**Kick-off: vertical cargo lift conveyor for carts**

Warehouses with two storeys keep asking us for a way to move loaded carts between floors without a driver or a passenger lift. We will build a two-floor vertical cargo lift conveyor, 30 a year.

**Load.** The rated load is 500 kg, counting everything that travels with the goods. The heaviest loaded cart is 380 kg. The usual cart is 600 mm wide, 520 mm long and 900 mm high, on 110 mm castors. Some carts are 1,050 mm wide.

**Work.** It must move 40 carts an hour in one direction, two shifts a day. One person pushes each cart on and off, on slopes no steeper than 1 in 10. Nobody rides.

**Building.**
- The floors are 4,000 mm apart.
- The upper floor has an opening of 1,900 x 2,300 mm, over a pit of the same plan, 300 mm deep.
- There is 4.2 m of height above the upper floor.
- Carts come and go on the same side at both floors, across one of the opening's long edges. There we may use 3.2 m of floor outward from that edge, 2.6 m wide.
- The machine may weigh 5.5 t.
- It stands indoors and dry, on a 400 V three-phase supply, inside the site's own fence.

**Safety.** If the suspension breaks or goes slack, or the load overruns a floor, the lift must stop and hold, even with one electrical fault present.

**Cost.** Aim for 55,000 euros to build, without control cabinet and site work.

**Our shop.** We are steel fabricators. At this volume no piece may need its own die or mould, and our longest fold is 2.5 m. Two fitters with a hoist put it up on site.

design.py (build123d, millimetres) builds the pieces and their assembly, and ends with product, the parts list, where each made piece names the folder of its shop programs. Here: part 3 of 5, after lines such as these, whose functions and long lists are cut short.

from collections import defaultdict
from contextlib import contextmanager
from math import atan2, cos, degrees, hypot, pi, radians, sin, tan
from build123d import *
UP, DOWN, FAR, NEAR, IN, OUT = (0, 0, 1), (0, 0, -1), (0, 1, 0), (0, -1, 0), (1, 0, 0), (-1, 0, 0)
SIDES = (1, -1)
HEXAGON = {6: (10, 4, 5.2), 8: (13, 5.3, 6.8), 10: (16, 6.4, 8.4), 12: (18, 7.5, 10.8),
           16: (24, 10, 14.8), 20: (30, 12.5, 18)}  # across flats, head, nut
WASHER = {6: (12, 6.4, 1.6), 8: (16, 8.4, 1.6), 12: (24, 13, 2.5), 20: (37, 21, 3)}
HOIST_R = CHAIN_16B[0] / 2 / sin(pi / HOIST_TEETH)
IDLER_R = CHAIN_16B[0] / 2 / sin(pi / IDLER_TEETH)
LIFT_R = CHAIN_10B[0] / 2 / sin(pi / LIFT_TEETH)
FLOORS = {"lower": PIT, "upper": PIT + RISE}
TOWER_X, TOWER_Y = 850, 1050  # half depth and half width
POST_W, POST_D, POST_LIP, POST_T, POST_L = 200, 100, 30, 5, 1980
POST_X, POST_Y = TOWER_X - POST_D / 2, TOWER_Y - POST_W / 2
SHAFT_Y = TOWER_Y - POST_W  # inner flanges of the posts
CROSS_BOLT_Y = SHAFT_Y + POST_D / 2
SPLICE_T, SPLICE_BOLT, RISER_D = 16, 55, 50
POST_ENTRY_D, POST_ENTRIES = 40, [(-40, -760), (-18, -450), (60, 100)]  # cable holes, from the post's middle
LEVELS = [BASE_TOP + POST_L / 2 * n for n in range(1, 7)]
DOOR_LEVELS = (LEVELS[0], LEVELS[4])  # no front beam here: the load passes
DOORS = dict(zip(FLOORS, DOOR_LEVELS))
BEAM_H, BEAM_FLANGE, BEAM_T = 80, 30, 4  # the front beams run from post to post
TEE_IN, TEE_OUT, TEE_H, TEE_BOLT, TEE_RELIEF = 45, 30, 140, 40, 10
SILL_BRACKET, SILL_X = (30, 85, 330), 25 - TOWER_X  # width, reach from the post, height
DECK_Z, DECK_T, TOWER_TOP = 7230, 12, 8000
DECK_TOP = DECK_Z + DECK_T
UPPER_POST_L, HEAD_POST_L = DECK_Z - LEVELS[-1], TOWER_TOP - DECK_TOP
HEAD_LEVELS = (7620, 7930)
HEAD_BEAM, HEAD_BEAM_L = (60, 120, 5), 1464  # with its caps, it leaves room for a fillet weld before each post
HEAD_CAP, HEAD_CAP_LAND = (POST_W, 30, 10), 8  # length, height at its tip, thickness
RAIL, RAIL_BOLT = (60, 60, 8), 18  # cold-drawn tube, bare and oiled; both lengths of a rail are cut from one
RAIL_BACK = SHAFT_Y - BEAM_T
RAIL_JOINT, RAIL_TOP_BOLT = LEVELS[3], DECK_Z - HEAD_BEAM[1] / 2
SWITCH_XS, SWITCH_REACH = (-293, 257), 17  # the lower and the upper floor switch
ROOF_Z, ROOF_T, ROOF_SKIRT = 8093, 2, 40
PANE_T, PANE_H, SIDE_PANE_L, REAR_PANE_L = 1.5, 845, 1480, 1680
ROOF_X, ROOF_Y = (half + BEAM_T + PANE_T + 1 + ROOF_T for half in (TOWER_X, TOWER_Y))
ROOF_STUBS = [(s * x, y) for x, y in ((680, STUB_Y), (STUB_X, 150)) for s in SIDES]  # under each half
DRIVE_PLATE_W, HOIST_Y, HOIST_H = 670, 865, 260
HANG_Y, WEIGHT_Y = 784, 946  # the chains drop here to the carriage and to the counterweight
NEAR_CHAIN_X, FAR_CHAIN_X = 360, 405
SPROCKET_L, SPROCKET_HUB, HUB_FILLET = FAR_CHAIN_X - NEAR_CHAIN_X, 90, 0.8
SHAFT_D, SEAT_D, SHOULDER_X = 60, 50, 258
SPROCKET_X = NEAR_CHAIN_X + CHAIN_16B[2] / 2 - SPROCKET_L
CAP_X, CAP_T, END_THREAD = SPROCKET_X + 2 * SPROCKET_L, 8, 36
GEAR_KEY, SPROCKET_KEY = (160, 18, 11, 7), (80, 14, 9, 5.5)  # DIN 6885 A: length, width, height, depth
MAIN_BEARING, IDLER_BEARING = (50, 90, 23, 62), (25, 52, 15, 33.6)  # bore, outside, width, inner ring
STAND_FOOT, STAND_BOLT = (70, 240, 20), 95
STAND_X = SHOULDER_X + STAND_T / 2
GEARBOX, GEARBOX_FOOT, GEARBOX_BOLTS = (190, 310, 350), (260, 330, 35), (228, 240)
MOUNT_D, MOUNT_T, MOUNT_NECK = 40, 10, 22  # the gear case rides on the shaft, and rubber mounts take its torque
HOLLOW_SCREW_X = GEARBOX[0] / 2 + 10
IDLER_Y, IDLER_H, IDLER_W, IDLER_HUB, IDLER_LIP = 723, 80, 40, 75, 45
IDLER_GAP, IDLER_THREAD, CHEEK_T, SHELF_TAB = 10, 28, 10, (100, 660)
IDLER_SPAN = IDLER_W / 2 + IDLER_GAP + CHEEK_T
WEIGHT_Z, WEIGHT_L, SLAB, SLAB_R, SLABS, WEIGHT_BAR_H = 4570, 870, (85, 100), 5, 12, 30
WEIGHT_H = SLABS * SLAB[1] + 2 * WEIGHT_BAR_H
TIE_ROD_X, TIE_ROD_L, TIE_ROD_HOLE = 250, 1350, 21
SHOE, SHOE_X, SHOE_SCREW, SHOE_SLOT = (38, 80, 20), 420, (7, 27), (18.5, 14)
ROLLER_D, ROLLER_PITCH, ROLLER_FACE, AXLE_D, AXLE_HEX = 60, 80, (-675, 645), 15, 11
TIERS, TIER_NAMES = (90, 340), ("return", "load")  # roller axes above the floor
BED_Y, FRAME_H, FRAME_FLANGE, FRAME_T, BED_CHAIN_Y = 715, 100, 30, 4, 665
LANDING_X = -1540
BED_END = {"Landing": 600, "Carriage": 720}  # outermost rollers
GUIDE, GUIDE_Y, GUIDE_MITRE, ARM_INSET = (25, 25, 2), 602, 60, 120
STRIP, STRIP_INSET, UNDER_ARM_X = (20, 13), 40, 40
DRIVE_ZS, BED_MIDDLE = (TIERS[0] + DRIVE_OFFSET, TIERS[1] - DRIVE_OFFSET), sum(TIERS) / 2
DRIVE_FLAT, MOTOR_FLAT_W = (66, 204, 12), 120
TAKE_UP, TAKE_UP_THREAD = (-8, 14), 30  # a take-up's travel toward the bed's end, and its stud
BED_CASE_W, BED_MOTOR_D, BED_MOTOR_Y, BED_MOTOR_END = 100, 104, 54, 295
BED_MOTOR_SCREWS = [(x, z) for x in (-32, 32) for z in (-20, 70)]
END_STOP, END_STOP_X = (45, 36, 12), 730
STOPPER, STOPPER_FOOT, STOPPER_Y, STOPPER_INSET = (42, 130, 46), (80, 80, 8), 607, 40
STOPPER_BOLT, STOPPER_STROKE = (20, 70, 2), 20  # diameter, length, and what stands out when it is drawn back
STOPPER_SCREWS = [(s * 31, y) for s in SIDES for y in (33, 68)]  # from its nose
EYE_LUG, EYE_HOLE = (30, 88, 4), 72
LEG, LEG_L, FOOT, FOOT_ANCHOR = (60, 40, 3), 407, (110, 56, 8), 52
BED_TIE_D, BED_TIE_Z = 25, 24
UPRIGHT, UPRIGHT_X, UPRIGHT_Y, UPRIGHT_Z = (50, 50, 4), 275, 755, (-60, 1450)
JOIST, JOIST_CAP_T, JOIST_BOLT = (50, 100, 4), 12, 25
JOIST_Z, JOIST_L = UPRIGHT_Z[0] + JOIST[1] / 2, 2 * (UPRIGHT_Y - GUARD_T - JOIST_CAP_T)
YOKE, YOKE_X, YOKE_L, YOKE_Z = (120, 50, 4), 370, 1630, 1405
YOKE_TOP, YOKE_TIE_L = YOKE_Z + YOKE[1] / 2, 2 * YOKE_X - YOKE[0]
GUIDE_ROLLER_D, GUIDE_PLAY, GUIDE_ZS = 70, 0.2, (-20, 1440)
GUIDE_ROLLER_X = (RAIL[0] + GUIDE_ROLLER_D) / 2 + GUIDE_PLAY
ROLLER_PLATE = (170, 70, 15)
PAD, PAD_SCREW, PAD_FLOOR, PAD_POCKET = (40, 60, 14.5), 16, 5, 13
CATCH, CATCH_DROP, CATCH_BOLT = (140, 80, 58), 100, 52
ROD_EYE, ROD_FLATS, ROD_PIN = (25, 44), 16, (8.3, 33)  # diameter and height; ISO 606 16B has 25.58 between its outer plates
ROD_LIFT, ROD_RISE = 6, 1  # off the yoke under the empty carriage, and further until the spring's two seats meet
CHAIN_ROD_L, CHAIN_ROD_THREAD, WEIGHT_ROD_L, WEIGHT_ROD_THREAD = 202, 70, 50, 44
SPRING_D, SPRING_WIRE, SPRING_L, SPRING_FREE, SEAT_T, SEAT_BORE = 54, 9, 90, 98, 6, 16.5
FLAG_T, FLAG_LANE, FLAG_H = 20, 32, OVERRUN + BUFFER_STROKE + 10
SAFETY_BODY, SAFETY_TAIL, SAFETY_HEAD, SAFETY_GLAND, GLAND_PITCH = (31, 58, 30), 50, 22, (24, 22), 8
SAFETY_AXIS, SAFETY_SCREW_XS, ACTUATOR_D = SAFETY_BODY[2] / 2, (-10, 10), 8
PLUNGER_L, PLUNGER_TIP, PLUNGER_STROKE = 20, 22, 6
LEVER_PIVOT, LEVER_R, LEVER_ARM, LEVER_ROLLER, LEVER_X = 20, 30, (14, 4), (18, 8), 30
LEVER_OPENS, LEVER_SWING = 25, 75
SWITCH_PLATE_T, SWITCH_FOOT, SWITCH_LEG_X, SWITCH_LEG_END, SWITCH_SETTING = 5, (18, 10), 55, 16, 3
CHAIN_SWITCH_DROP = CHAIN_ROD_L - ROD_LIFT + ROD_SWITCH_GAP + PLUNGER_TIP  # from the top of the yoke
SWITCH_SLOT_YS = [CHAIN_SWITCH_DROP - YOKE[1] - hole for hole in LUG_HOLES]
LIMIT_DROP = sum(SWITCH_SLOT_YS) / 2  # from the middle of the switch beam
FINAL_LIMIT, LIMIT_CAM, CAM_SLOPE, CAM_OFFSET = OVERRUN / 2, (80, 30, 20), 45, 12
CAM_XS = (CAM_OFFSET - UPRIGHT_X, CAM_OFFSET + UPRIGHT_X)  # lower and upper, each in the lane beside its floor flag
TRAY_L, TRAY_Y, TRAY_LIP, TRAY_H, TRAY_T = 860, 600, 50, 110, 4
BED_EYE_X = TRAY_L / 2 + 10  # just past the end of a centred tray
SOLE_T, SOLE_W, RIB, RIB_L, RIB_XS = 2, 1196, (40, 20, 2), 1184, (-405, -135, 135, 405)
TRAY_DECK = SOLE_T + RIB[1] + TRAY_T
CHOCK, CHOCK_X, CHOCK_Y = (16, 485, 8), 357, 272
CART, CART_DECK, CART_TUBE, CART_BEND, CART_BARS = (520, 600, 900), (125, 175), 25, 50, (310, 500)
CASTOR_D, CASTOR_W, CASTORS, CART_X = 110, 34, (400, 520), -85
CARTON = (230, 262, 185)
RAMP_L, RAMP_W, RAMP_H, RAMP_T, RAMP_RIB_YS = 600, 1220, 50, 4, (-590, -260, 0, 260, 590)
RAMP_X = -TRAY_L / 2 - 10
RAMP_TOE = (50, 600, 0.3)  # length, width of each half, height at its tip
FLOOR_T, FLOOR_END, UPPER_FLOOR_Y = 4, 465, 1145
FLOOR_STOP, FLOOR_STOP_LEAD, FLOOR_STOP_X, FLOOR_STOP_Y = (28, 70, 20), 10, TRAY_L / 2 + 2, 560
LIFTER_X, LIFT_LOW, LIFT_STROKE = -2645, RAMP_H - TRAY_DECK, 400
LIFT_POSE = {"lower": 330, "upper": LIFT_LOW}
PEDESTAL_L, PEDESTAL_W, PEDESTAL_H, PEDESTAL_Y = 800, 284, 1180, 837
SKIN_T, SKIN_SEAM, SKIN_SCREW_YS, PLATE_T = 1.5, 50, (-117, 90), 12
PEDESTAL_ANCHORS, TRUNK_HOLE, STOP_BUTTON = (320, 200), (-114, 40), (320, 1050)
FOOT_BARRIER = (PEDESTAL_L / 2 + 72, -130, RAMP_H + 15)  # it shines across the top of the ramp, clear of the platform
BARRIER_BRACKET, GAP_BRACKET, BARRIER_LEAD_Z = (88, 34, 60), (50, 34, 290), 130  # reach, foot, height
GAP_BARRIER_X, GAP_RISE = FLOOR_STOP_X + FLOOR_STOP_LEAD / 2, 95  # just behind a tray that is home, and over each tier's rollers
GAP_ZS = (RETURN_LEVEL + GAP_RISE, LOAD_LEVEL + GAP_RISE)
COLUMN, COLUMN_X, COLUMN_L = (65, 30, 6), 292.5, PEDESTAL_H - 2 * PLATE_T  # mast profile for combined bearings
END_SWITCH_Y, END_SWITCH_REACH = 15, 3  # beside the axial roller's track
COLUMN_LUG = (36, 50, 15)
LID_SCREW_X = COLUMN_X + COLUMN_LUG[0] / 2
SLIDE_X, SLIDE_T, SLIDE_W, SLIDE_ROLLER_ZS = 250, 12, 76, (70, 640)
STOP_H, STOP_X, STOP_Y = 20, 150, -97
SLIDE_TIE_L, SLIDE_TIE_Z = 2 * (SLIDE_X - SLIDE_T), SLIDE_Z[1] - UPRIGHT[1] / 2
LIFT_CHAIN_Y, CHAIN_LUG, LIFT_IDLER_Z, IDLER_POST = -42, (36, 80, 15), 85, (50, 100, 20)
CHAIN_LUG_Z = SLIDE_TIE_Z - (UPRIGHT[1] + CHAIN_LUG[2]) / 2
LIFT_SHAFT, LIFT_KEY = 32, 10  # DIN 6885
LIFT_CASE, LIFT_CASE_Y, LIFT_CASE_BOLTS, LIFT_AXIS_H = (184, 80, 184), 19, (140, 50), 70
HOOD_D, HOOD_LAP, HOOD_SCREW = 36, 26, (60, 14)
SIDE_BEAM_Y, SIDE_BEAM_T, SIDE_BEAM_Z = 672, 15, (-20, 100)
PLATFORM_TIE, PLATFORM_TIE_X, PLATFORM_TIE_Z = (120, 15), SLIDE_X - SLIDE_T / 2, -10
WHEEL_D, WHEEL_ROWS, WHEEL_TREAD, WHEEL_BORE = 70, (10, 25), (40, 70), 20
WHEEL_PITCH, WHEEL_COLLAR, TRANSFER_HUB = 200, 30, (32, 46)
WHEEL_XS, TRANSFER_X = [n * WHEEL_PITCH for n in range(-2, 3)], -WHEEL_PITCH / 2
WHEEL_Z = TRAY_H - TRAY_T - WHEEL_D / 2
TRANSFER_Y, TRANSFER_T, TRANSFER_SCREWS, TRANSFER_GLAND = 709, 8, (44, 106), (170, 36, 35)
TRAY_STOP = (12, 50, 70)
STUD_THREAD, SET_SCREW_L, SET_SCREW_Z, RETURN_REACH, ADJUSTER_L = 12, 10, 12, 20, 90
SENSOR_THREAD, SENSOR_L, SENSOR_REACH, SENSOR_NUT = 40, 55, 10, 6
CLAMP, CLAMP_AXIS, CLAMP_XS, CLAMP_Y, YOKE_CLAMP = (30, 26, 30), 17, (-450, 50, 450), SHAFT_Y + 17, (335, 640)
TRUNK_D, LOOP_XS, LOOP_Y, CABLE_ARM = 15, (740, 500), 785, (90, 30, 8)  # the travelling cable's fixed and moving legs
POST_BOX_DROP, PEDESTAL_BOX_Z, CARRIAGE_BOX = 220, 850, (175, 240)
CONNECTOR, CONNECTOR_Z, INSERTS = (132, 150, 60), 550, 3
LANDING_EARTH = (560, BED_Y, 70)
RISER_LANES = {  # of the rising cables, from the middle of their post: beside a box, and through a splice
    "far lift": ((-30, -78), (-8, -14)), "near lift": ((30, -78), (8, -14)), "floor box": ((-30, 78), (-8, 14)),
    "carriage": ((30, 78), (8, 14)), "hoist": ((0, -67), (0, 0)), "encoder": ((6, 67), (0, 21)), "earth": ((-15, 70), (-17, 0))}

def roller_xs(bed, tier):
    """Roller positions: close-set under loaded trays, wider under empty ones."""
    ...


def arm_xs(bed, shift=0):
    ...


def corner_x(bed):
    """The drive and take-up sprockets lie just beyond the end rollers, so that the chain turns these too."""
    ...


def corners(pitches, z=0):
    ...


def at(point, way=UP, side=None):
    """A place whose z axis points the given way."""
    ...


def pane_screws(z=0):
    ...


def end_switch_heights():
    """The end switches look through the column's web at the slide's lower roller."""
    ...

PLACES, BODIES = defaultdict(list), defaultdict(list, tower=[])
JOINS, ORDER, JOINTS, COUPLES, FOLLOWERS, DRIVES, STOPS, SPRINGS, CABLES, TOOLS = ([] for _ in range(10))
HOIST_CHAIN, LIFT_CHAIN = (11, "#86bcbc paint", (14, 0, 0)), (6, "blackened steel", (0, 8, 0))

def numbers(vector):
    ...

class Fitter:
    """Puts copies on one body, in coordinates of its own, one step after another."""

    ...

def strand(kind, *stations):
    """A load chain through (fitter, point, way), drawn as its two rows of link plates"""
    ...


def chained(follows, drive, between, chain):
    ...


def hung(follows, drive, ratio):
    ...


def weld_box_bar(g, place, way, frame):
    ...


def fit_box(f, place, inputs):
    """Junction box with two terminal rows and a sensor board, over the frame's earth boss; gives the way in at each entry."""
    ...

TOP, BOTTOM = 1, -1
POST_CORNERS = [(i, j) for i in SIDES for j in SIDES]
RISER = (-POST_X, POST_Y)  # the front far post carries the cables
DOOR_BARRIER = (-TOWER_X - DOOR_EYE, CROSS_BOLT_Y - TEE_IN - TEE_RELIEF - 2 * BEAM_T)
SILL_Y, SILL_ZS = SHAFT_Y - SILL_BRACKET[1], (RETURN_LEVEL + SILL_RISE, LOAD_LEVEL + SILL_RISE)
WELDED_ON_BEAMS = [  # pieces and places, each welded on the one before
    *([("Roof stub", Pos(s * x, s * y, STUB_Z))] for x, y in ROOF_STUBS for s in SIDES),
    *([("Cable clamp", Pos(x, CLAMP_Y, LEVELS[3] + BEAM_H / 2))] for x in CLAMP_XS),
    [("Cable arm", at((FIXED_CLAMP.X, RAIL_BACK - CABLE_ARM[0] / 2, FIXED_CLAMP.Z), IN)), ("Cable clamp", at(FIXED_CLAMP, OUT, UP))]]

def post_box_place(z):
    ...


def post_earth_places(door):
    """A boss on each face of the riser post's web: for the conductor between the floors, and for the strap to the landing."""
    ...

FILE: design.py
def fit_posts(f, piece, bottom, length):
    """One storey of four posts, each with a plate welded into either end."""
    bolt = "Bolt M16x35" if bottom in LEVELS else "Bolt M16x45"
    for i, j in POST_CORNERS:
        middle = Pos(i * TOWER_X, j * POST_Y, bottom + length / 2) * Rot(0, 0, 90 + 90 * i)
        with f.aside("post") as g:
            riser = (i * POST_X, j * POST_Y) == RISER
            if riser and middle.position.Z in DOOR_LEVELS:
                section = g.put("Riser post", middle)
            elif piece == "Post":
                section = g.put(piece, middle * Rot(90 + 90 * i * j, 0, 0))
            else:
                section = g.put(f"{piece} {'right' if i == j else 'left'}", middle)
            cap, t = ("Top cap", POST_T) if piece == "Head post" else ("Post cap", SPLICE_T)
            g.put("Post foot", Pos(i * POST_X, j * POST_Y, bottom), DOWN, weld=section)
            g.put(cap, Pos(i * POST_X, j * POST_Y, bottom + length - t), weld=section)
            for floor, door in zip(FLOORS.values(), DOOR_LEVELS):
                if i < 0 and middle.position.Z == door:
                    g.put("Sill bracket", at((SILL_X, j * SHAFT_Y, floor + sum(SILL_ZS) / 2), UP, (j, 0, 0)), (0, -j, 0), weld=section)
                if riser and middle.position.Z == door:
                    weld_box_bar(g, post_box_place(door - POST_BOX_DROP), IN, section)
                    for place, way in zip(post_earth_places(door), (IN, OUT)):
                        g.put("Earth boss", place, way, weld=section)
            if riser and bottom < CONNECTOR_Z:
                g.put("Box bar", post_box_place(CONNECTOR_Z), IN, weld=section)
        f.screw_in_post(bolt, [(i * POST_X, j * POST_Y + s * SPLICE_BOLT, bottom + SPLICE_T) for s in SIDES], UP, 60, (-i, 0, 0))


def fit_beam(f, piece, bolt_xs):
    stacks = [[(name, f.frame.inverse() * place) for name, place in stack] for stack in WELDED_ON_BEAMS]
    if welded := [stack for stack in stacks if hypot(stack[0][1].position.Y, stack[0][1].position.Z) < BEAM_H]:
        with f.aside("beam", NEAR, 150) as g:
            section = g.put(piece)
            for stack in welded:
                under = section
                for name, place in stack:
                    under = g.put(name, place, weld=under)
    else:
        f.put(piece, way=NEAR)
    f.screw("Bolt M16x30", [(x, -BEAM_T, s * TEE_BOLT) for x in bolt_xs for s in SIDES], NEAR)
    for x in bolt_xs:
        mouth = (-x / POST_X, 0, 0) if abs(x) == POST_X else FAR
        f.screw_in_post("Nut M16", [(x, POST_T, s * TEE_BOLT) for s in SIDES], FAR, 50, mouth)


def fit_level(f, z):
    for s in SIDES:
        side = f.side(s)
        fit_beam(side.moved(Pos(0, -TOWER_Y, z)), "Side beam", (-POST_X, POST_X))
        if z in LEVELS:
            fit_beam(side.moved(Pos(0, SHAFT_Y, z)), "Switch beam" if s > 0 and z in DOOR_LEVELS else "Rail beam", (-POST_X, POST_X))
    for s in SIDES:
        if s < 0 or z not in DOOR_LEVELS:
            fit_beam(f.side(s).moved(Pos(-TOWER_X, 0, z) * Rot(0, 0, -90)), "Cross beam", (-CROSS_BOLT_Y, CROSS_BOLT_Y))
        if z in DOOR_LEVELS:
            fit_beam(f.moved(Pos(-TOWER_X, s * CROSS_BOLT_Y, z) * Rot(90 - 90 * s, 0, 0) * Rot(0, 0, -90)), "Door bracket", [0])


def switch_tip(x, door):
    return Vector(x, RAIL_BACK - SWITCH_REACH, door)


def limit_place(cam_x, door):
    return at((cam_x + LEVER_X, RAIL_BACK, door - LIMIT_DROP), FAR, OUT)


def cam_lead():
    """How far a cam's tip stands past its lever's shaft with the carriage at level."""
    swing, slope = radians(LEVER_OPENS), radians(CAM_SLOPE)
    roller = RAIL_BACK + SAFETY_AXIS - LEVER_R * cos(swing) - UPRIGHT_Y - UPRIGHT[1]
    return (roller - LEVER_ROLLER[0] / 2 / cos(slope)) / tan(slope) + LEVER_R * sin(swing) - FINAL_LIMIT


def fit_safety_switch(f, pieces, name, actuator_place, striker):
    """On its plate; the switch's own spring returns the actuator when the striker has left."""
    _, actuator = f.unit(*pieces, Location(), UP, name, actuator_place)
    f.screw("Screw M4x35", [(x, 0, SAFETY_BODY[2]) for x in SAFETY_SCREW_XS])
    FOLLOWERS.append({"joint": name, "between": [actuator, striker], "toward": -1})


def fit_final_limit(f, name, s, cam):
    """It goes in after the carriage, whose cam can't be lowered past the lever."""
    pivot = (0, LEVER_PIVOT, SAFETY_AXIS)
    with f.aside("final limit", NEAR, 100) as g:
        g.put("Switch plate", Pos(0, 0, -SWITCH_PLATE_T / 2))
        fit_safety_switch(g, ("Final limit switch", "Final limit lever"), name, at(pivot, IN, DOWN), cam)
    f.screw_on_washer("Screw M6x20", [(-SWITCH_LEG_X, y, -SWITCH_PLATE_T) for y in SWITCH_SLOT_YS], DOWN, 50)
    f.screw("Lock nut M6", [(-SWITCH_LEG_X, y, BEAM_T) for y in SWITCH_SLOT_YS], travel=50)
    f.joint(name, "hinge", pivot, (s, 0, 0), range=[0, LEVER_SWING])


def fit_barrier(f, x, y, z, travel=80):
    """Light barrier across the doorway, between two brackets."""
    f.sensor("Photo eye", (x, y - SENSOR_REACH, z), FAR, SENSOR_REACH + BEAM_T, travel)
    f.screw("Reflector", [(x, -y, z)], FAR)
    f.screw("Sensor nut", [(x, -y - BEAM_T, z)], NEAR, travel)


def fit_switches(f):
    for x, floor, z in zip(SWITCH_XS, FLOORS.values(), DOOR_LEVELS):
        f.sensor("Floor switch", switch_tip(x, z), FAR, SWITCH_REACH + BEAM_T)
        fit_barrier(f, *DOOR_BARRIER, z)
        for height in SILL_ZS:
            fit_barrier(f, SILL_X, SILL_Y, floor + height, 30)
        f.screw("Post grommet", [(-TOWER_X, POST_Y + u, z + v) for u, v in POST_ENTRIES], OUT)


def rail_bolts(f, bottom, top):
    heights = [z + s * RAIL_BOLT for z in LEVELS for s in SIDES]
    for piece, y in (("Washer M8", SHAFT_Y), ("Bolt M8x16", SHAFT_Y + WASHER[8][2])):
        f.screw(piece, [(0, y, z) for z in heights if bottom < z < top], FAR, 50)


def end_stop_point(s, tier):
    return s * END_STOP_X, GUIDE_Y - END_STOP[0] / 2, tier + ROLLER_D / 2 + TRAY_DECK


def stopper_point(bed, sill, z):
    """Under a stopper's nose, on the near side as it is built: turned half round."""
    return Vector(-sill * (BED_END[bed] - STOPPER_INSET), STOPPER_Y, z + FRAME_H / 2 + GUIDE[1])


def fit_bed_side(g, bed, s, sill):
    """Frames and guides, with what carries the drives on the far side and the stoppers and eyes on the near one; gives the two frames."""
    frames = []
    for tier, z in zip(("lower", "upper"), TIERS):
        top = z + FRAME_H / 2 + GUIDE[1] / 2
        frames.append(g.put(f"{bed} {tier} frame", Pos(0, BED_Y, z), NEAR))
        arms = g.put("Guide arm", [Pos(x, BED_Y, top) for x in arm_xs(bed)], NEAR, weld=frames[-1])
        if s < 0:
            arms = [*arms, g.put("Stopper seat", Pos(stopper_point(bed, sill, z)), NEAR, weld=frames[-1])]
        guide = g.put(f"{bed} guide", Pos(0, GUIDE_Y + GUIDE[0] / 2, top), NEAR, weld=arms)
        if bed == "Carriage":
            g.put("End stop", at(end_stop_point(s, z), (s, 0, 0)), NEAR, weld=guide)
        if s < 0:
            g.put("Eye lug", at((sill * BED_EYE_X, BED_Y - FRAME_FLANGE / 2, z + FRAME_H / 2), NEAR), weld=frames[-1])
    if s > 0:
        under = TIERS[0] - (FRAME_H + GUIDE[1]) / 2
        g.put("Guide arm", [Pos(x, BED_Y, under) for x in arm_xs(bed, UNDER_ARM_X)], NEAR, weld=frames[0])
        for piece, end in (("Motor flat", sill), ("Take up flat", -sill)):
            g.put(piece, at((end * corner_x(bed), BED_Y + DRIVE_FLAT[2], BED_MIDDLE), NEAR, (end, 0, 0)), FAR, weld=frames)
    return frames

def fit_stoppers(g, bed, station, sill):
    """They are open only where the carriage stands."""
    out = STOPPER_STROKE if station == "upper" else 0
    for tier, z in zip(TIER_NAMES, TIERS):
        f, name, nose = g.moved(Pos(stopper_point(bed, sill, z))), f"{station} {tier} stopper", (0, -out, STOPPER[2] / 2)
        unit = f.unit("Stopper", "Stopper bolt", Location(), FAR, name, at(nose, NEAR))
        f.screw("Screw M8x25", [(x, y, STOPPER_FOOT[2]) for x, y in STOPPER_SCREWS], travel=60)
        f.joint(name, "slide", nose, NEAR, range=[-out, STOPPER_STROKE - out])
        DRIVES.append({"joint": name, "by": unit, "rated": 20, "peak": 40, "speed": 200})


def fit_tier_drive(f, bed, name, sill, z, drive_z):
    """Gear motor, take-up, rollers and chain of one tier; gives where the motor's cable starts."""
    x, face, inward = sill * corner_x(bed), BED_Y + DRIVE_FLAT[2], (-sill, 0, 0)
    case = at((x, face, drive_z), inward, (0, 0, sill))
    motor = f.unit("Bed gearmotor", "Bed output", case, FAR, name, at((x, face, drive_z), NEAR, inward))
    f.moved(case).screw("Bolt M8x110", [(u, BED_CASE_W, v) for u, v in BED_MOTOR_SCREWS], FAR)
    shaft = f.moved(at((x, BED_CHAIN_Y, drive_z), NEAR, inward), name)
    driver = shaft.put("Bed sprocket", travel=28)
    shaft.screw("Set screw", [(-10 - SET_SCREW_L, 0, -SET_SCREW_Z)], OUT, 20)
    f.joint(name, "hinge", (x, BED_CHAIN_Y, drive_z), FAR)
    DRIVES.append({"joint": name, "by": motor, "rated": 45, "peak": 90, "speed": 318, "brake": True})
    _, take_up = f.unit("Take up stud", "Take up sprocket", at((-x, BED_Y, drive_z), NEAR), NEAR, f"{name} take-up", travel=TAKE_UP_THREAD + 1)
    f.screw("Washer M12", [(-x, face, drive_z)], FAR)
    f.screw("Lock nut M12", [(-x, face + WASHER[12][2], drive_z)], FAR)
    wheels = [(f"{name} take-up", take_up, -x, drive_z)]
    for n, along in enumerate(roller_xs(bed, z), 1):
        _, shell = f.unit("Roller axle", "Roller", at((along, 0, z), FAR), NEAR, f"{name} roller {n}", travel=2 * BED_Y)
        wheels.append((f"{name} roller {n}", shell, along, z))
    chain = f.put(f"{bed} chain", at((0, BED_CHAIN_Y, z), NEAR if z > drive_z else FAR), None)
    for body, wheel, along, height in wheels:
        f.joint(body, "hinge", (along, BED_CHAIN_Y, height), FAR)
        chained(body, name, [wheel, driver], chain)
    return (case * Pos(0, BED_MOTOR_Y, BED_MOTOR_END)).position


def fit_bed_drives(f, bed, station, sill):
    """On the far side frames. The load tier's chain runs over its sprockets and the return tier's under them, each along a track."""
    for z, way, shift in zip(TIERS, (DOWN, UP), (UNDER_ARM_X, 0)):
        g = f.moved(at((0, BED_CHAIN_Y, z), way))
        g.put(f"{bed} chain track", Pos(0, 0, FRAME_H / 2 - STRIP[1]), DOWN, 40)
        g.screw("Screw M5x35", [(x, 0, FRAME_H / 2 + GUIDE[1]) for x in arm_xs(bed, shift)], travel=50)
    return [fit_tier_drive(f, bed, f"{station} {tier} conveyor", sill, *heights) for tier, *heights in zip(TIER_NAMES, TIERS, DRIVE_ZS)]


def fit_tray_eyes(f, sill):
    """On the near side, where no chain can sag in front of them; gives their plugs."""
    eyes = [Vector(-sill * BED_EYE_X, FRAME_FLANGE / 2 + 2 * SENSOR_REACH - BED_Y, z + FRAME_H / 2 + EYE_HOLE) for z in TIERS]
    for eye in eyes:
        f.sensor("Tray eye", eye, NEAR, 2 * SENSOR_REACH)
    return [eye - (0, SENSOR_L, 0) for eye in eyes]


def rod_name(i, j):
    return f"{'rear' if i > 0 else 'front'} {'far' if j > 0 else 'near'} chain rod"


def fit_chain_switch(f, name, i, rod):
    """From the axis of its rod, whose end pushes the plunger in as it drops; the plate lies toward the carriage's middle."""
    out, face = (i, 0, 0), -i * SAFETY_AXIS
    with f.aside("chain switch", DOWN, 100) as g:
        g.put("Switch plate", at((face - i * SWITCH_PLATE_T / 2, 0, 0), IN), out)
        fit_safety_switch(g.moved(at((face, 0, 0), out, (0, i, 0))), ("Chain switch", "Chain switch plunger"), name,
                          at((0, PLUNGER_TIP, SAFETY_AXIS), FAR), rod)
    f.screw_on_washer("Screw M6x16", [(face, -SWITCH_LEG_X, z) for z in SWITCH_SLOT_YS], out, 50)
    f.joint(name, "slide", (0, 0, PLUNGER_TIP), DOWN, range=[0, PLUNGER_STROKE])


def fit_chain_rod(f, name, i):
    """From the top of the yoke. The pull of its chain holds the rod up against the spring."""
    rod, under, stack = f.moved(body=name), f.moved(at((0, 0, -YOKE[1]), DOWN)), SPRING_L + 2 * SEAT_T
    eye = rod.put("Chain rod", Pos(0, 0, ROD_LIFT), travel=250)
    fixed_seat = under.put("Spring seat")
    spring = under.put("Chain spring", Pos(0, 0, SEAT_T))
    moving_seat = under.moved(body=name).put("Spring seat", at((0, 0, stack), DOWN))
    for n in (0, 1):
        under.moved(body=name).screw("Nut M16", [(0, 0, stack + n * HEXAGON[16][2])])
    fit_chain_switch(f.moved(Pos(0, 0, -CHAIN_SWITCH_DROP)), f"{name} switch", i, eye)
    f.joint(name, "slide", (0, 0, ROD_LIFT), UP, range=[-ROD_LIFT, ROD_RISE], holds_by="load")
    STOPS.append({"joint": name, "at": -ROD_LIFT, "between": [eye, nearest(["Yoke sleeve"], f.frame.position)]})
    STOPS.append({"joint": name, "at": ROD_RISE, "between": [moving_seat, fixed_seat]})
    SPRINGS.append({"copy": spring, "from": [f.body, numbers(under.point((0, 0, SEAT_T)))],
                    "to": [name, numbers(under.point((0, 0, SEAT_T + SPRING_L)))]})


def fit_carriage(f):
    """Gives a floor joist, a top tie and the way into its junction box."""
    middle, box_place = UPRIGHT_Y + UPRIGHT[1] / 2, at((CARRIAGE_BOX[0], UPRIGHT_Y, CARRIAGE_BOX[1]), FAR, OUT)
    outside, plate = UPRIGHT_Y + UPRIGHT[1], UPRIGHT_Y + ROLLER_PLATE[2]

    def fit_side(s):
        with f.side(s).aside("carriage side", FAR) as g:
            frames = fit_bed_side(g, "Carriage", s, -1)
            guard = g.put("Side guard", Pos(0, BED_Y, UPRIGHT_Z[0]), FAR, weld=frames)
            uprights = g.put("Upright", [Pos(i * UPRIGHT_X, middle, UPRIGHT_Z[0]) for i in SIDES], FAR, weld=guard)
            for i, upright in zip(SIDES, uprights):
                g.put("Joist sleeve", [at((i * UPRIGHT_X, UPRIGHT_Y, JOIST_Z + j * JOIST_BOLT), FAR) for j in SIDES], FAR, weld=upright)
                g.put("Yoke sleeve", at((i * UPRIGHT_X, UPRIGHT_Y, YOKE_Z), FAR), FAR, weld=upright)
            g.put("Lower roller plate", at((0, plate, GUIDE_ZS[0]), NEAR), FAR, weld=guard)
            if s > 0:
                weld_box_bar(g, box_place, FAR, guard)
                g.put("Floor flag", at((-UPRIGHT_X, outside + FLAG_T, DOOR_LEVELS[0] - FLOORS["lower"]), NEAR), FAR, weld=uprights[1])
                g.put("Floor flag", at((UPRIGHT_X, outside, DOOR_LEVELS[1] - FLOORS["upper"]), FAR), FAR, weld=uprights[0])
                for i, floor, x, upright in zip((-1, 1), FLOORS, CAM_XS, uprights[::-1]):
                    tip = DOORS[floor] - FLOORS[floor] - LIMIT_DROP + LEVER_PIVOT + i * cam_lead()
                    g.put("Limit cam", at((x, outside, tip), (i, 0, 0), (0, 0, -i)), FAR, weld=upright)
            else:
                fit_stoppers(g, "Carriage", "carriage", -1)
            g.screw("Slide stop", [end_stop_point(s, z) for z in TIERS], (-s, 0, 0))
            for i, upright in zip(SIDES, uprights):
                g.put("Upright plug", Pos(i * UPRIGHT_X, middle, UPRIGHT_Z[1]), press=upright)

    fit_side(1)
    motors = fit_bed_drives(f, "Carriage", "carriage", -1)
    for i in SIDES:
        with f.aside("carriage joist", DOWN) as g:
            joist = g.put("Carriage joist", Pos(i * UPRIGHT_X, 0, JOIST_Z))
            for s in SIDES:
                g.put("Joist cap", at((i * UPRIGHT_X, s * JOIST_L / 2, JOIST_Z), (0, s, 0)), (0, s, 0), weld=joist)
    fit_side(-1)
    eyes = fit_tray_eyes(f, -1)
    with f.aside("top frame") as g:
        ties = g.put("Yoke tie", [Pos(0, s * (UPRIGHT_Y - UPRIGHT[0] / 2), YOKE_Z) for s in SIDES])
        for i in SIDES:
            yoke = g.put("Yoke", Pos(i * YOKE_X, 0, YOKE_Z) * Rot(0, 90 - 90 * i, 0), weld=ties)
            rods = [(i * FAR_CHAIN_X, 1), (i * NEAR_CHAIN_X, -1)]
            lugs = [(x - i * (SAFETY_AXIS + SWITCH_PLATE_T), s * (HANG_Y - SWITCH_LEG_X), YOKE_TOP - YOKE[1]) for x, s in rods]
            g.put("Yoke sleeve", [at((x, s * HANG_Y, YOKE_TOP), DOWN) for x, s in rods], weld=yoke)
            g.put("Sensor lug", [at(lug, (-i, 0, 0), (0, i, 0)) for lug in lugs], DOWN, weld=yoke)
            g.put("Rod keeper", [Pos(x, s * HANG_Y, YOKE_TOP) for x, s in rods], weld=yoke)
            if i > 0:
                g.put("Cable clamp", Pos(*YOKE_CLAMP, YOKE_TOP), weld=yoke)
                arm = g.put("Cable arm", at((YOKE_X + (YOKE[0] + CABLE_ARM[0]) / 2, LOOP_Y - CLAMP_AXIS, YOKE_Z), NEAR), IN, weld=yoke)
                g.put("Cable clamp", at((LOOP_XS[1], LOOP_Y - CLAMP_AXIS, YOKE_Z), FAR, UP), FAR, weld=arm)
        for s, tie in zip(SIDES, ties):
            g.side(s).put("Upper roller plate", at((0, plate, GUIDE_ZS[1]), NEAR), FAR, weld=tie)
            g.side(s).put("Yoke sleeve", [at((i * UPRIGHT_X, UPRIGHT_Y, YOKE_Z), NEAR) for i in SIDES], FAR, weld=tie)
        for end in corners((2 * YOKE_X, YOKE_L), YOKE_Z):
            out = (0, 2 * end[1] / YOKE_L, 0)
            g.put("Yoke plug", at(end, out), out, press=nearest(["Yoke"], g.point(end)))
    for s, chain_x in zip(SIDES, (FAR_CHAIN_X, NEAR_CHAIN_X)):
        g, catch_z = f.side(s), GUIDE_ZS[1] - CATCH_DROP
        g.screw("Bolt M12x70", [(i * UPRIGHT_X, outside, JOIST_Z + j * JOIST_BOLT) for i in SIDES for j in SIDES], FAR)
        g.screw("Bolt M16x130", [(i * UPRIGHT_X, outside, YOKE_Z) for i in SIDES], FAR)
        g.screw("Lock nut M16", [(i * UPRIGHT_X, UPRIGHT_Y - UPRIGHT[0], YOKE_Z) for i in SIDES], NEAR, 30)
        for z in GUIDE_ZS:
            g.put("Slide pad", at((0, plate, z), FAR), FAR)
            g.screw_on_washer("Screw M6x16", [(0, plate + PAD_FLOOR, z + j * PAD_SCREW) for j in SIDES], FAR)
            for i in SIDES:
                g.unit("Guide stud", "Guide roller", at((i * GUIDE_ROLLER_X, plate, z), FAR), FAR)
        g.put("Safety gear", at((0, plate, catch_z), FAR), FAR)
        g.screw("Bolt M10x70", [(i * CATCH_BOLT, plate + CATCH[2], catch_z) for i in SIDES], FAR)
        for i in SIDES:
            fit_chain_rod(g.moved(Pos(i * chain_x, HANG_Y, YOKE_TOP)), rod_name(i * s, s), i)
    entry = fit_box(f, box_place, 3)
    wire_carriage(f, entry, motors, eyes)
    return joist, ties[0], entry


def fit_counterweight(f):
    f.put("Weight foot")
    f.screw("Tie rod", [(s * TIE_ROD_X, 0, (WEIGHT_H + TIE_ROD_L) / 2) for s in SIDES])
    for n in (0, 1):
        f.screw("Nut M20", [(s * TIE_ROD_X, 0, -n * HEXAGON[20][2]) for s in SIDES], DOWN)
    for n in range(SLABS):
        f.put("Weight slab", Pos(0, 0, WEIGHT_BAR_H + (n + 0.5) * SLAB[1]), travel=TIE_ROD_L)
    f.put("Weight head", Pos(0, 0, WEIGHT_H - WEIGHT_BAR_H))
    for n in (0, 1):
        f.screw("Nut M20", [(s * TIE_ROD_X, 0, WEIGHT_H + n * HEXAGON[20][2]) for s in SIDES])
    for z, way in ((0, DOWN), (WEIGHT_H, UP)):
        for s in SIDES:
            g = f.side(s).moved(at((SHOE_X, 0, z), way))
            g.put("Weight shoe")
            g.screw_on_washer("Screw M6x30", [(SHOE_SCREW[0], j * SHOE_SCREW[1], SHOE[2]) for j in SIDES])
    xs = [s * x for s in SIDES for x in (NEAR_CHAIN_X, FAR_CHAIN_X)]
    f.put("Nut M16", [at((x, 0, WEIGHT_H), UP, FAR) for x in xs])
    f.screw("Weight rod", [(x, 0, WEIGHT_H + WEIGHT_ROD_L / 2) for x in xs])


def fit_hoist_drive(f):
    """From the middle of the shaft."""
    f.screw("Drive mount", corners(GEARBOX_BOLTS, -HOIST_H))
    with f.aside("hoist drive") as g:
        shaft = g.moved(at((0, 0, 0), IN, UP), "hoist shaft")
        spindle = shaft.put("Drive shaft")
        shaft.put("Gear key", at((SHAFT_D / 2 - GEAR_KEY[3], 0, 0), IN, UP), IN)
        motor = g.unit("Hoist gearmotor", "Hoist output", Location(), IN, "hoist shaft", at((0, 0, 0), IN, UP), 600)
        shaft.screw("Set screw", [(0, SHAFT_D / 2 + SET_SCREW_L, HOLLOW_SCREW_X)], FAR, 30)
        for s in SIDES:
            out = (s, 0, 0)
            end, seat = g.moved(at((0, 0, 0), out, UP), "hoist shaft"), at((s * SHOULDER_X, 0, 0), out, (0, s, 0))
            outer, inner = g.unit("Main outer ring", "Main inner ring", seat, out, "hoist shaft", travel=200)
            with g.aside("bearing stand", out) as h:
                stand = h.put("Bearing stand", seat, press=outer)
                h.put("Stand foot", Pos(s * STAND_X, 0, -HOIST_H), DOWN, weld=stand)
            JOINS.append([inner, spindle, "press"])
            end.put("Shaft spacer", Pos(0, 0, SHOULDER_X + MAIN_BEARING[2]))
            end.put("Sprocket key", at((SEAT_D / 2 - SPROCKET_KEY[3], 0, SPROCKET_X + SPROCKET_L), IN, UP), IN)
            for n in (0, 1):
                end.put("Drive sprocket", Pos(0, 0, SPROCKET_X + n * SPROCKET_L))
            end.put("Shaft cap", Pos(0, 0, CAP_X))
            end.screw("Bolt M16x40", [(0, 0, CAP_X + CAP_T)])
    stands, under = (2 * STAND_X, 2 * STAND_BOLT), -HOIST_H - DECK_T
    f.screw("Bolt M16x60", corners(stands, STAND_FOOT[2] - HOIST_H), travel=100)
    f.screw("Lock nut M16", corners(stands, under), DOWN)
    f.screw("Bolt M12x90", corners(GEARBOX_BOLTS, MOUNT_T + GEARBOX_FOOT[2] - HOIST_H), travel=100)
    f.screw("Drive mount", corners(GEARBOX_BOLTS, under), DOWN)
    f.screw("Lock nut M12", corners(GEARBOX_BOLTS, under - MOUNT_T), DOWN)
    f.joint("hoist shaft", "hinge", (0, 0, 0), IN)
    hung("hoist shaft", "hoist", degrees(1 / HOIST_R))
    DRIVES.append({"joint": "hoist", "by": motor, "rated": round(460e3 / HOIST_R), "peak": round(900e3 / HOIST_R), "speed": 500, "brake": True})


def fit_idler(f, body):
    """From the middle of the idler, z along its pin."""
    with f.aside("idler", FAR) as g:
        wheel = g.moved(body=body).put("Idler sprocket")
        g.put("Idler spacer", Pos(0, 0, -IDLER_GAP / 2))
        for way in (UP, DOWN):
            end = g.moved(at((0, 0, 0), way))
            _, outer = end.unit("Idler inner ring", "Idler outer ring", Pos(0, 0, IDLER_GAP / 2), UP, body)
            JOINS.append([outer, wheel, "press"])
        g.screw("Idler spacer", [(0, 0, -IDLER_W / 2)], DOWN)
    f.screw("Idler pin", [(0, 0, IDLER_W / 2)])
    f.screw("Washer M20", [(0, 0, -IDLER_SPAN)], DOWN)
    f.screw("Lock nut M20", [(0, 0, -IDLER_SPAN - WASHER[20][2])], DOWN)
    f.joint(body, "hinge", (0, 0, 0), UP)
    hung(body, "hoist", degrees(1 / IDLER_R))


def fit_head_beam(f):
    """Gives the beam and its two caps, which are all welded under the plate."""
    head_beam = f.put("Head beam", Pos(0, RAIL_BACK + HEAD_BEAM[0] / 2, RAIL_TOP_BOLT))
    f.put("Head sleeve", at((0, RAIL_BACK, RAIL_TOP_BOLT), FAR), FAR, weld=head_beam)
    x = (HEAD_BEAM_L + HEAD_CAP[2]) / 2
    return [head_beam, *(f.put("Head beam cap", Pos(s * x, RAIL_BACK, DECK_Z), (s, 0, 0), weld=head_beam) for s in SIDES)]


def fit_head(f):
    with f.aside("drive plate") as g:
        g.put("Drive plate", Pos(0, -HOIST_Y, DECK_Z), weld=fit_head_beam(g.side(-1)))
    with f.aside("idler shelf") as g:
        shelf = g.put("Idler shelf", Pos(0, POST_Y, DECK_Z), weld=fit_head_beam(g))
        for cheek, x in (("Nut cheek", -IDLER_SPAN), ("Pin cheek", IDLER_SPAN - CHEEK_T)):
            g.put(cheek, [at((s * FAR_CHAIN_X + x, IDLER_Y, DECK_TOP + IDLER_H), IN) for s in SIDES], weld=shelf)
    for s in SIDES:
        f.side(s).screw("Bolt M8x70", [(0, RAIL_BACK + HEAD_BEAM[0], RAIL_TOP_BOLT)], FAR)
    fit_posts(f, "Head post", DECK_TOP, HEAD_POST_L)
    fit_hoist_drive(f.moved(Pos(0, -HOIST_Y, DECK_TOP + HOIST_H)))
    for s, body in zip(SIDES, ("rear idler", "front idler")):
        fit_idler(f.moved(at((s * FAR_CHAIN_X, IDLER_Y, DECK_TOP + IDLER_H), IN)), body)
    for z in HEAD_LEVELS:
        fit_level(f, z)


def nearest(pieces, point):
    """The copy of these pieces whose origin lies nearest to the point."""
    return min(((place.position - point).length, f"{piece}-{n}") for piece in pieces for n, place in enumerate(PLACES[piece], 1))[1]


def fit_roof(f):
    skin = BEAM_T + PANE_T
    for piece, place in (("Side pane", at((0, TOWER_Y + skin, DECK_TOP), NEAR)), ("Rear pane", at((TOWER_X + skin, 0, DECK_TOP), OUT, NEAR))):
        g = f.moved(place)
        g.put(piece, way=DOWN)
        g.screw("Button screw M6x16", pane_screws(), DOWN)
        g.screw("Lock nut M6", pane_screws(skin), travel=40)
    for s in SIDES:
        f.side(s).put("Roof", Pos(0, ROOF_Y / 2, ROOF_Z))
        f.side(s).screw("Button screw M6x16", [(x, y, ROOF_Z + ROOF_T) for x, y in ROOF_STUBS])


def hang_chains(f, carriage, weight):
    """Four chains 16B-1 of 60 kN each: two drop straight to the carriage, two cross the head to the idlers."""
    shaft_z, idler_z = DECK_TOP + HOIST_H, DECK_TOP + IDLER_H
    car_z, weight_z = YOKE_TOP + ROD_LIFT + ROD_PIN[1], WEIGHT_H + WEIGHT_ROD_L / 2 + ROD_PIN[1]
    lean = atan2(shaft_z + HOIST_R - idler_z - IDLER_R, HOIST_Y + IDLER_Y)
    across = (0, -cos(lean), sin(lean))
    for s, idler in zip(SIDES, ("rear idler", "front idler")):
        x = s * NEAR_CHAIN_X
        strand(HOIST_CHAIN, (carriage.moved(body=rod_name(s, -1)), (x, -HANG_Y, car_z), UP),
               (carriage, (x, -HANG_Y, car_z + 200), UP), (f, (x, -HANG_Y, shaft_z), UP),
               (f.moved(body="hoist shaft") if s > 0 else f, (x, -HOIST_Y, shaft_z + HOIST_R), NEAR),
               (f, (x, -WEIGHT_Y, shaft_z), DOWN), (weight, (x, 0, weight_z), DOWN))
        x = s * FAR_CHAIN_X
        strand(HOIST_CHAIN, (carriage.moved(body=rod_name(s, 1)), (x, HANG_Y, car_z), UP),
               (carriage, (x, HANG_Y, car_z + 200), UP), (f, (x, HANG_Y, idler_z), UP),
               (f.moved(Pos(x, IDLER_Y, idler_z) * Rot(45, 0, 0), idler), (0, IDLER_R, 0), UP),
               (f, (x, IDLER_Y + IDLER_R * sin(lean), idler_z + IDLER_R * cos(lean)), across),
               (f, (x, HOIST_R * sin(lean) - HOIST_Y, shaft_z + HOIST_R * cos(lean)), across),
               (f, (x, -WEIGHT_Y, shaft_z), DOWN), (weight, (x, 0, weight_z), DOWN))
    hung("counterweight", "hoist", -1)


def fit_platform_side(f, name):
    """Gear motor and wheels on one side beam; short chains lead from wheel to wheel, in the two rows by turns."""
    axis, seat = (TRANSFER_X, SIDE_BEAM_Y, WHEEL_Z), (TRANSFER_X, TRANSFER_Y, WHEEL_Z)
    motor = f.unit("Transfer gearmotor", "Transfer output", Pos(*seat), FAR, name, at(seat, NEAR, DOWN), 200)
    f.screw("Screw M6x16", [(TRANSFER_X + x, TRANSFER_Y + 8, WHEEL_Z + z) for x, z, _ in corners(TRANSFER_SCREWS)], FAR)
    shaft = f.moved(at(axis, NEAR, DOWN), name)
    first = name, shaft.put("Transfer sprocket"), TRANSFER_X
    shaft.screw("Set screw", [(2 - WHEEL_BORE / 2 - SET_SCREW_L, 0, sum(TRANSFER_HUB) / 2)], OUT, 40)
    forward = tuple(f.way(FAR))
    f.joint(name, "hinge", axis, forward)
    DRIVES.append({"joint": name, "by": motor, "rated": 12, "peak": 24, "speed": 273, "brake": True})
    for start, xs in enumerate(([x for x in WHEEL_XS if x > TRANSFER_X], [x for x in WHEEL_XS[::-1] if x < TRANSFER_X])):
        drive, driver, last = first
        for n, x in enumerate(xs, start):
            centre, body = (x, SIDE_BEAM_Y, WHEEL_Z), f"{name} wheel {WHEEL_XS.index(x) + 1}"
            _, wheel = f.unit("Wheel stud", "Tray wheel", at(centre, NEAR), NEAR, body)
            f.joint(body, "hinge", centre, forward)
            row = at((min(x, last), SIDE_BEAM_Y - WHEEL_ROWS[n % 2], WHEEL_Z), NEAR)
            chained(body, drive, [wheel, driver], f.put("Transfer chain" if drive == name else "Wheel chain", row, None))
            drive, driver, last = body, wheel, x


def fit_platform(f, floor):
    """One weldment of two slides and the flats that tie them under the tray; gives a beam, a cheek and a top tie."""
    lug = (LIFT_R, PEDESTAL_Y + LIFT_CHAIN_Y, CHAIN_LUG_Z)
    flats = f.put("Platform tie", [Pos(i * PLATFORM_TIE_X, 0, PLATFORM_TIE_Z) for i in SIDES])
    for s in SIDES:
        g = f.side(s)
        side_beam = g.put("Platform beam", at((0, SIDE_BEAM_Y + SIDE_BEAM_T, 0), NEAR), FAR, weld=flats)
        cheeks = g.put("Slide cheek", [at((i * PLATFORM_TIE_X, PEDESTAL_Y, 0), IN) for i in SIDES], FAR, weld=side_beam)
        stop = (-s * (TRAY_L + TRAY_STOP[0]) / 2, SIDE_BEAM_Y + SIDE_BEAM_T - TRAY_STOP[1] / 2, TRAY_H + 5 - TRAY_STOP[2])
        g.put("Tray stop", Pos(*stop), weld=side_beam)
        g.put("Transfer plate", at((0, TRANSFER_Y, WHEEL_Z), NEAR), weld=cheeks)
        tie = g.put("Slide tie", Pos(0, PEDESTAL_Y, SLIDE_TIE_Z), weld=cheeks)
        g.put("Chain lug", Pos(*lug), NEAR, weld=tie)
    for s, side in zip(SIDES, ("far", "near")):
        g = f.side(s)
        g.put("Chain adjuster", Pos(*lug))
        for j in SIDES:
            g.screw("Nut M10", [Vector(lug) + (0, 0, j * CHAIN_LUG[2] / 2)], (0, 0, j))
            for z in SLIDE_ROLLER_ZS:
                g.unit("Slide stud", "Slide roller", at((j * SLIDE_X, PEDESTAL_Y, z), (j, 0, 0)), (j, 0, 0))
                g.screw("Lock nut M16", [(j * (SLIDE_X - SLIDE_T), PEDESTAL_Y, z)], (-j, 0, 0), 50)
        fit_platform_side(g, f"{floor} {side} transfer")
    return side_beam, cheeks[0], tie


def fit_pedestal_frame(f, name, s):
    """Gives a lower stop and the way into the junction box."""
    box_place = at((COLUMN_X, 0, PEDESTAL_BOX_Z), IN)
    with f.aside("pedestal frame") as g:
        foot = g.put("Pedestal foot", Pos(0, 0, PLATE_T / 2))
        for i in SIDES:
            column = g.put("Column", Pos(i * COLUMN_X, 0, PLATE_T) * Rot(0, 0, 90 * i), weld=foot)
            g.put("Column lug", Pos(i * LID_SCREW_X, 0, PEDESTAL_H - PLATE_T - COLUMN_LUG[2]), weld=column)
            if i > 0:
                weld_box_bar(g, box_place, IN, column)
        g.put("Idler post", at((0, LIFT_CHAIN_Y + RETURN_REACH + IDLER_POST[2], PLATE_T), NEAR), weld=foot)
    f.screw("Pedestal anchor", corners(PEDESTAL_ANCHORS, PLATE_T))
    stops = f.screw("Slide stop", [(i * (SLIDE_X - SLIDE_T / 2), STOP_Y, PLATE_T) for i in SIDES])
    f.unit("Return stud", "Return sprocket", at((0, LIFT_CHAIN_Y + RETURN_REACH, LIFT_IDLER_Z), NEAR), NEAR, f"{name} return")
    for z in end_switch_heights():
        f.sensor("Proximity switch", (COLUMN_X - COLUMN[2] - END_SWITCH_REACH, END_SWITCH_Y, z), IN, COLUMN[2] + END_SWITCH_REACH)
    return stops[0], fit_box(f, box_place, 3)


def panel_barriers(s):
    """Where a lane panel carries its eyes, and where its reflectors: the gap's eyes are on the far one, the ramp's on the near one."""
    x, y, z = FOOT_BARRIER
    foot, gap = [Vector(-s * x, y, z)], [Vector(s * GAP_BARRIER_X, y, height) for height in GAP_ZS]
    return (gap, foot) if s > 0 else (foot, gap)


def fit_lane_panel(f, s):
    (_, y, z), (eyes, reflectors) = FOOT_BARRIER, panel_barriers(s)
    with f.aside("lane panel", travel=PEDESTAL_H) as g:
        panel = g.put("Far lane panel" if s > 0 else "Near lane panel")
        g.put("Barrier bracket", Pos(-s * PEDESTAL_L / 2, y, z) * Rot(0, 90 + 90 * s, 0), (-s, 0, 0), weld=panel)
        g.put("Gap bracket", Pos(s * PEDESTAL_L / 2, y, sum(GAP_ZS) / 2) * Rot(0, 90 - 90 * s, 0), (s, 0, 0), weld=panel)
        g.screw("Grommet", [(s * PEDESTAL_L / 2, *TRUNK_HOLE)], (s, 0, 0))
        g.screw("Grommet", [(PEDESTAL_L / 2, TRUNK_HOLE[0], BARRIER_LEAD_Z)], IN)
        g.screw("Reflector", reflectors, NEAR)
        g.screw("Sensor nut", [point + (0, BEAM_T, 0) for point in reflectors], FAR)
        for point in eyes:
            g.sensor("Photo eye", point - (0, SENSOR_REACH, 0), FAR, SENSOR_REACH + BEAM_T)
        if s < 0:
            button = g.moved(at((STOP_BUTTON[0], -PEDESTAL_W / 2, STOP_BUTTON[1]), NEAR))
            button.put("Stop button")
            button.screw("Button nut", [(0, 0, -SKIN_T)], DOWN)


def fit_pedestal_head(f, s, name, platform):
    """Lid with its gear motor, lift chain and covers; gives an upper stop."""
    face, axis_z, under = LIFT_CASE_Y - LIFT_CASE[1] / 2, PEDESTAL_H + LIFT_AXIS_H, PEDESTAL_H - PLATE_T
    with f.aside("pedestal lid") as g:
        g.put("Pedestal lid", Pos(0, 0, PEDESTAL_H - PLATE_T / 2) * Rot(0, 90 - 90 * s, 0))
        motor = g.unit("Lift gearmotor", "Lift output", Pos(0, LIFT_CASE_Y, PEDESTAL_H) * Rot(0, 0, 90 - 90 * s), UP,
                       f"{name} sprocket", at((0, face, axis_z), NEAR, DOWN))
        g.screw("Bolt M10x30", [(x, LIFT_CASE_Y + y, under) for x, y, _ in corners(LIFT_CASE_BOLTS)], DOWN)
        shaft = g.moved(at((0, LIFT_CHAIN_Y, axis_z), NEAR, DOWN), f"{name} sprocket")
        shaft.put("Lift sprocket")
        shaft.screw("Set screw", [(-LIFT_SHAFT / 2 - SET_SCREW_L, 0, -SET_SCREW_Z)], OUT)
        g.put("Sprocket hood", Pos(0, face, PEDESTAL_H), travel=200)
        g.screw("Button screw M6x16", [(i * HOOD_SCREW[0], face + HOOD_SCREW[1], PEDESTAL_H + LIFT_CASE[2] + SKIN_T) for i in SIDES])
        stops = g.screw("Slide stop", [(i * STOP_X, 0, under) for i in SIDES], DOWN)
    f.screw("Button screw M10x25", [(i * LID_SCREW_X, 0, PEDESTAL_H) for i in SIDES])
    for wheel, z in (("sprocket", axis_z), ("return", LIFT_IDLER_Z)):
        f.joint(f"{name} {wheel}", "hinge", (0, LIFT_CHAIN_Y, z), NEAR)
        hung(f"{name} {wheel}", platform.body, degrees(1 / LIFT_R))
    DRIVES.append({"joint": platform.body, "by": motor, "rated": round(350e3 / LIFT_R), "peak": round(500e3 / LIFT_R), "speed": 93, "brake": True})
    y, r = LIFT_CHAIN_Y, LIFT_R
    strand(LIFT_CHAIN, (platform, (r, y, CHAIN_LUG_Z + ADJUSTER_L / 2), UP), (f, (r, y, axis_z), UP),
           (f.moved(body=f"{name} sprocket"), (0, y, axis_z + r), OUT), (f, (-r, y, axis_z), DOWN), (f, (-r, y, LIFT_IDLER_Z), DOWN),
           (f.moved(body=f"{name} return"), (0, y, LIFT_IDLER_Z - r), IN), (f, (r, y, LIFT_IDLER_Z), UP),
           (platform, (r, y, CHAIN_LUG_Z - ADJUSTER_L / 2), UP))
    f.put("Pedestal cover", way=FAR, travel=PEDESTAL_W)
    for i in SIDES:
        f.screw("Button screw M6x16", [(i * PEDESTAL_L / 2, y, z) for y in SKIN_SCREW_YS for z in (PLATE_T / 2, PEDESTAL_H - PLATE_T / 2)], (i, 0, 0), 30)
    return stops[0]

def fit_landing(tower, floor, entry):
    f, lift = tower.moved(Pos(LIFTER_X, 0, FLOORS[floor])), f"{floor} platform"
    toe = Pos(RAMP_X - RAMP_L, 0)
    with f.aside("ramp") as g:
        plate = g.put(f"{floor.capitalize()} floor plate", Pos(0, 0, -FLOOR_T))
        ribs = g.put("Ramp rib", [toe * at((0, y, 0), NEAR) for y in RAMP_RIB_YS], weld=plate)
        ramp = g.put("Ramp", toe * Rot(0, -degrees(atan2(RAMP_H - RAMP_T, RAMP_L)), 0) * Pos(RAMP_L / 2, 0), weld=ribs)
        for s in SIDES:
            g.put("Ramp toe", toe * Pos(0, s * RAMP_TOE[1] / 2), OUT, weld=[plate, ramp])
        g.put("Floor stop", [at((FLOOR_STOP_X, s * FLOOR_STOP_Y, 0), NEAR) for s in SIDES], weld=plate)
    pedestals = {s: (f.side(s).moved(Pos(0, PEDESTAL_Y)), f"{floor} {side} lift") for s, side in zip(SIDES, ("far", "near"))}
    frames = {s: fit_pedestal_frame(*pedestals[s], s) for s in SIDES}
    with f.moved(Pos(0, 0, LIFT_POSE[floor]), lift).aside("platform", travel=PEDESTAL_H + 100) as platform:
        side_beam, cheek, tie = fit_platform(platform, floor)
    low = LIFT_LOW - LIFT_POSE[floor]
    f.joint(lift, "slide", (0, 0, LIFT_POSE[floor]), UP, range=[low, low + LIFT_STROKE])
    for s, (pedestal, name) in pedestals.items():
        slide = platform.side(s).moved(Pos(0, PEDESTAL_Y))
        fit_lane_panel(pedestal, s)
        upper_stop = fit_pedestal_head(pedestal, s, name, slide)
        wire_pedestal(pedestal, slide, s, frames[s][1], floor)
    STOPS.extend([{"joint": lift, "at": low, "between": [cheek, frames[-1][0]]},
                  {"joint": lift, "at": low + LIFT_STROKE, "between": [tie, upper_stop]}])
    TOOLS.append({"on": side_beam, "at": numbers(platform.point((0, 0, TRAY_DECK))), "payload_kg": 500})
    feet = [(x, s * (BED_Y + LEG[1] / 2), -1 if x > 0 else 1) for s in SIDES for x in arm_xs("Landing")]
    f = tower.moved(Pos(LANDING_X, 0, FLOORS[floor]))
    with f.aside("landing conveyor") as bed:
        for s in SIDES:
            with bed.aside("conveyor side", (0, s, 0)) as g:
                side_frames = fit_bed_side(g.side(s), "Landing", s, 1)
                for x, y, toward in feet:
                    if y * s > 0:
                        piece, carried = ("Short leg", side_frames[0]) if min(x, y) > 0 else ("Leg", side_frames)
                        tube_leg = g.put(piece, Pos(x, y, FOOT[2]), (0, s, 0), weld=carried)
                        g.put("Leg foot", at((x, y, 0), UP, (toward, 0, 0)), DOWN, weld=tube_leg)
                        g.put("Leg sleeve", at((x, s * BED_Y, BED_TIE_Z), (0, s, 0)), (0, s, 0), weld=tube_leg)
                if s > 0:
                    g.put("Earth boss", at(LANDING_EARTH, FAR), FAR, weld=side_frames[0])
                else:
                    fit_stoppers(g.side(s), "Landing", floor, 1)
                for x, y, _ in feet:
                    if y * s > 0 and min(x, y) <= 0:
                        g.put("Leg plug", Pos(x, y, FOOT[2] + LEG_L), press=nearest(["Leg"], g.point((x, y, 0))))
            if s > 0:
                motors = fit_bed_drives(bed, "Landing", floor, 1)
                bed.put("Bed tie", [at((x, 0, BED_TIE_Z), FAR) for x in arm_xs("Landing")], NEAR, 2 * BED_Y)
            bed.screw("Bolt M10x55", [(x, s * (BED_Y + LEG[1]), BED_TIE_Z) for x in arm_xs("Landing")], (0, s, 0))
    f.screw("Leg anchor", [(x + toward * FOOT_ANCHOR, y, FOOT[2]) for x, y, toward in feet if min(x, y) <= 0])  # none under the motors
    wire_landing(f, DOORS[floor], entry, motors, fit_tray_eyes(f, 1))


def fit_tray(f, name, x, z, travel, loaded=False, **joint):
    # A tray lies on the rollers or wheels that drive it by friction, and goes round the whole circuit from bed to bed.
    f.joint(name, "slide", (x, 0, z), IN, **joint)
    f = f.moved(Pos(x, 0, z), name)
    with f.aside("tray", *travel) as g:
        deck = g.put("Tray deck")
        for piece, along in (("Wheel stop", CHOCK_X), ("Threshold", -CHOCK_X)):
            g.put(piece, [Pos(along, s * CHOCK_Y, TRAY_DECK) for s in SIDES], weld=deck)
        ribs = g.put("Tray rib", [Pos(along, 0, SOLE_T + RIB[1] / 2) for along in RIB_XS], DOWN, weld=deck)
        g.put("Tray sole", way=DOWN, weld=ribs)
    if x == LIFTER_X:
        STOPS.append({"joint": name, "at": 0, "between": [deck, nearest(["Tray stop"], f.point((0, 0, 0)))]})
    if not loaded:
        return
    f = f.moved(Pos(CART_X, 0, TRAY_DECK))
    wheels = [at(point, FAR) for point in corners(CASTORS, CASTOR_D / 2)]
    cart, tyres = f.copy("Cart", Location()), [f.copy("Castor tyre", place) for place in wheels]
    f.step([cart, *tyres, *(f.copy("Castor hub", place) for place in wheels)], UP, 300)
    JOINS.extend([wheel, deck, "rests"] for wheel in tyres)
    for u, v, _ in corners((CARTON[0] + 4, CARTON[1] + 4)):
        below = cart
        for n in range(3 if u > 0 else 2):
            below = f.put("Carton", Pos(u - CART_TUBE / 2, v, CART_DECK[1] + n * CARTON[2]), travel=CART[2], rests=below)


# ======== Cables

MOUTH_X = POST_D - TOWER_X + 50  # before the open side of the riser post
GLAND_END, DRIP_LOOP = SAFETY_TAIL + SAFETY_GLAND[1], 50  # under a safety switch


def from_connector(u, v):
    """Out of the top of the base connector, at a place from the middle of the post."""
    return Fitter(Pos(*RISER, CONNECTOR_Z + CONNECTOR[1] / 2)).via((u, v, 0), (u, v, 35))


def up_post(lane, top):
    """Up the riser post as far as a height: beside the floor boxes, and through the holes in the splices."""
    beside, through = RISER_LANES[lane]
    lower, upper = DOOR_LEVELS
    stations = [(*beside, lower - 390), (*beside, lower + 150), (*through, lower + 500),
                (*through, upper - 700), (*beside, upper - 500), (*beside, upper + 150), (*through, upper + 500)]
    return Fitter(Pos(*RISER)).via(*(point for point in stations if point[2] < top), (*through, top))


def riser(lane, top):
    u, v = RISER_LANES[lane][0]
    return from_connector(0.7 * u - 7, 0.7 * v) + up_post(lane, top)


def through_post(door, entry, n):
    """Through the grommet under a floor box, and up to one of the four entries over it."""
    way_in = entry(BOTTOM, n, 20)
    y, z = POST_Y + POST_ENTRIES[1][0] + (6 if n % 3 else -6), door + POST_ENTRIES[1][1] + (6 if n < 3 else -6)
    return Fitter().via((-TOWER_X - (80 if n % 3 else 55), y, z), (way_in[0][1].X, y, z)) + way_in
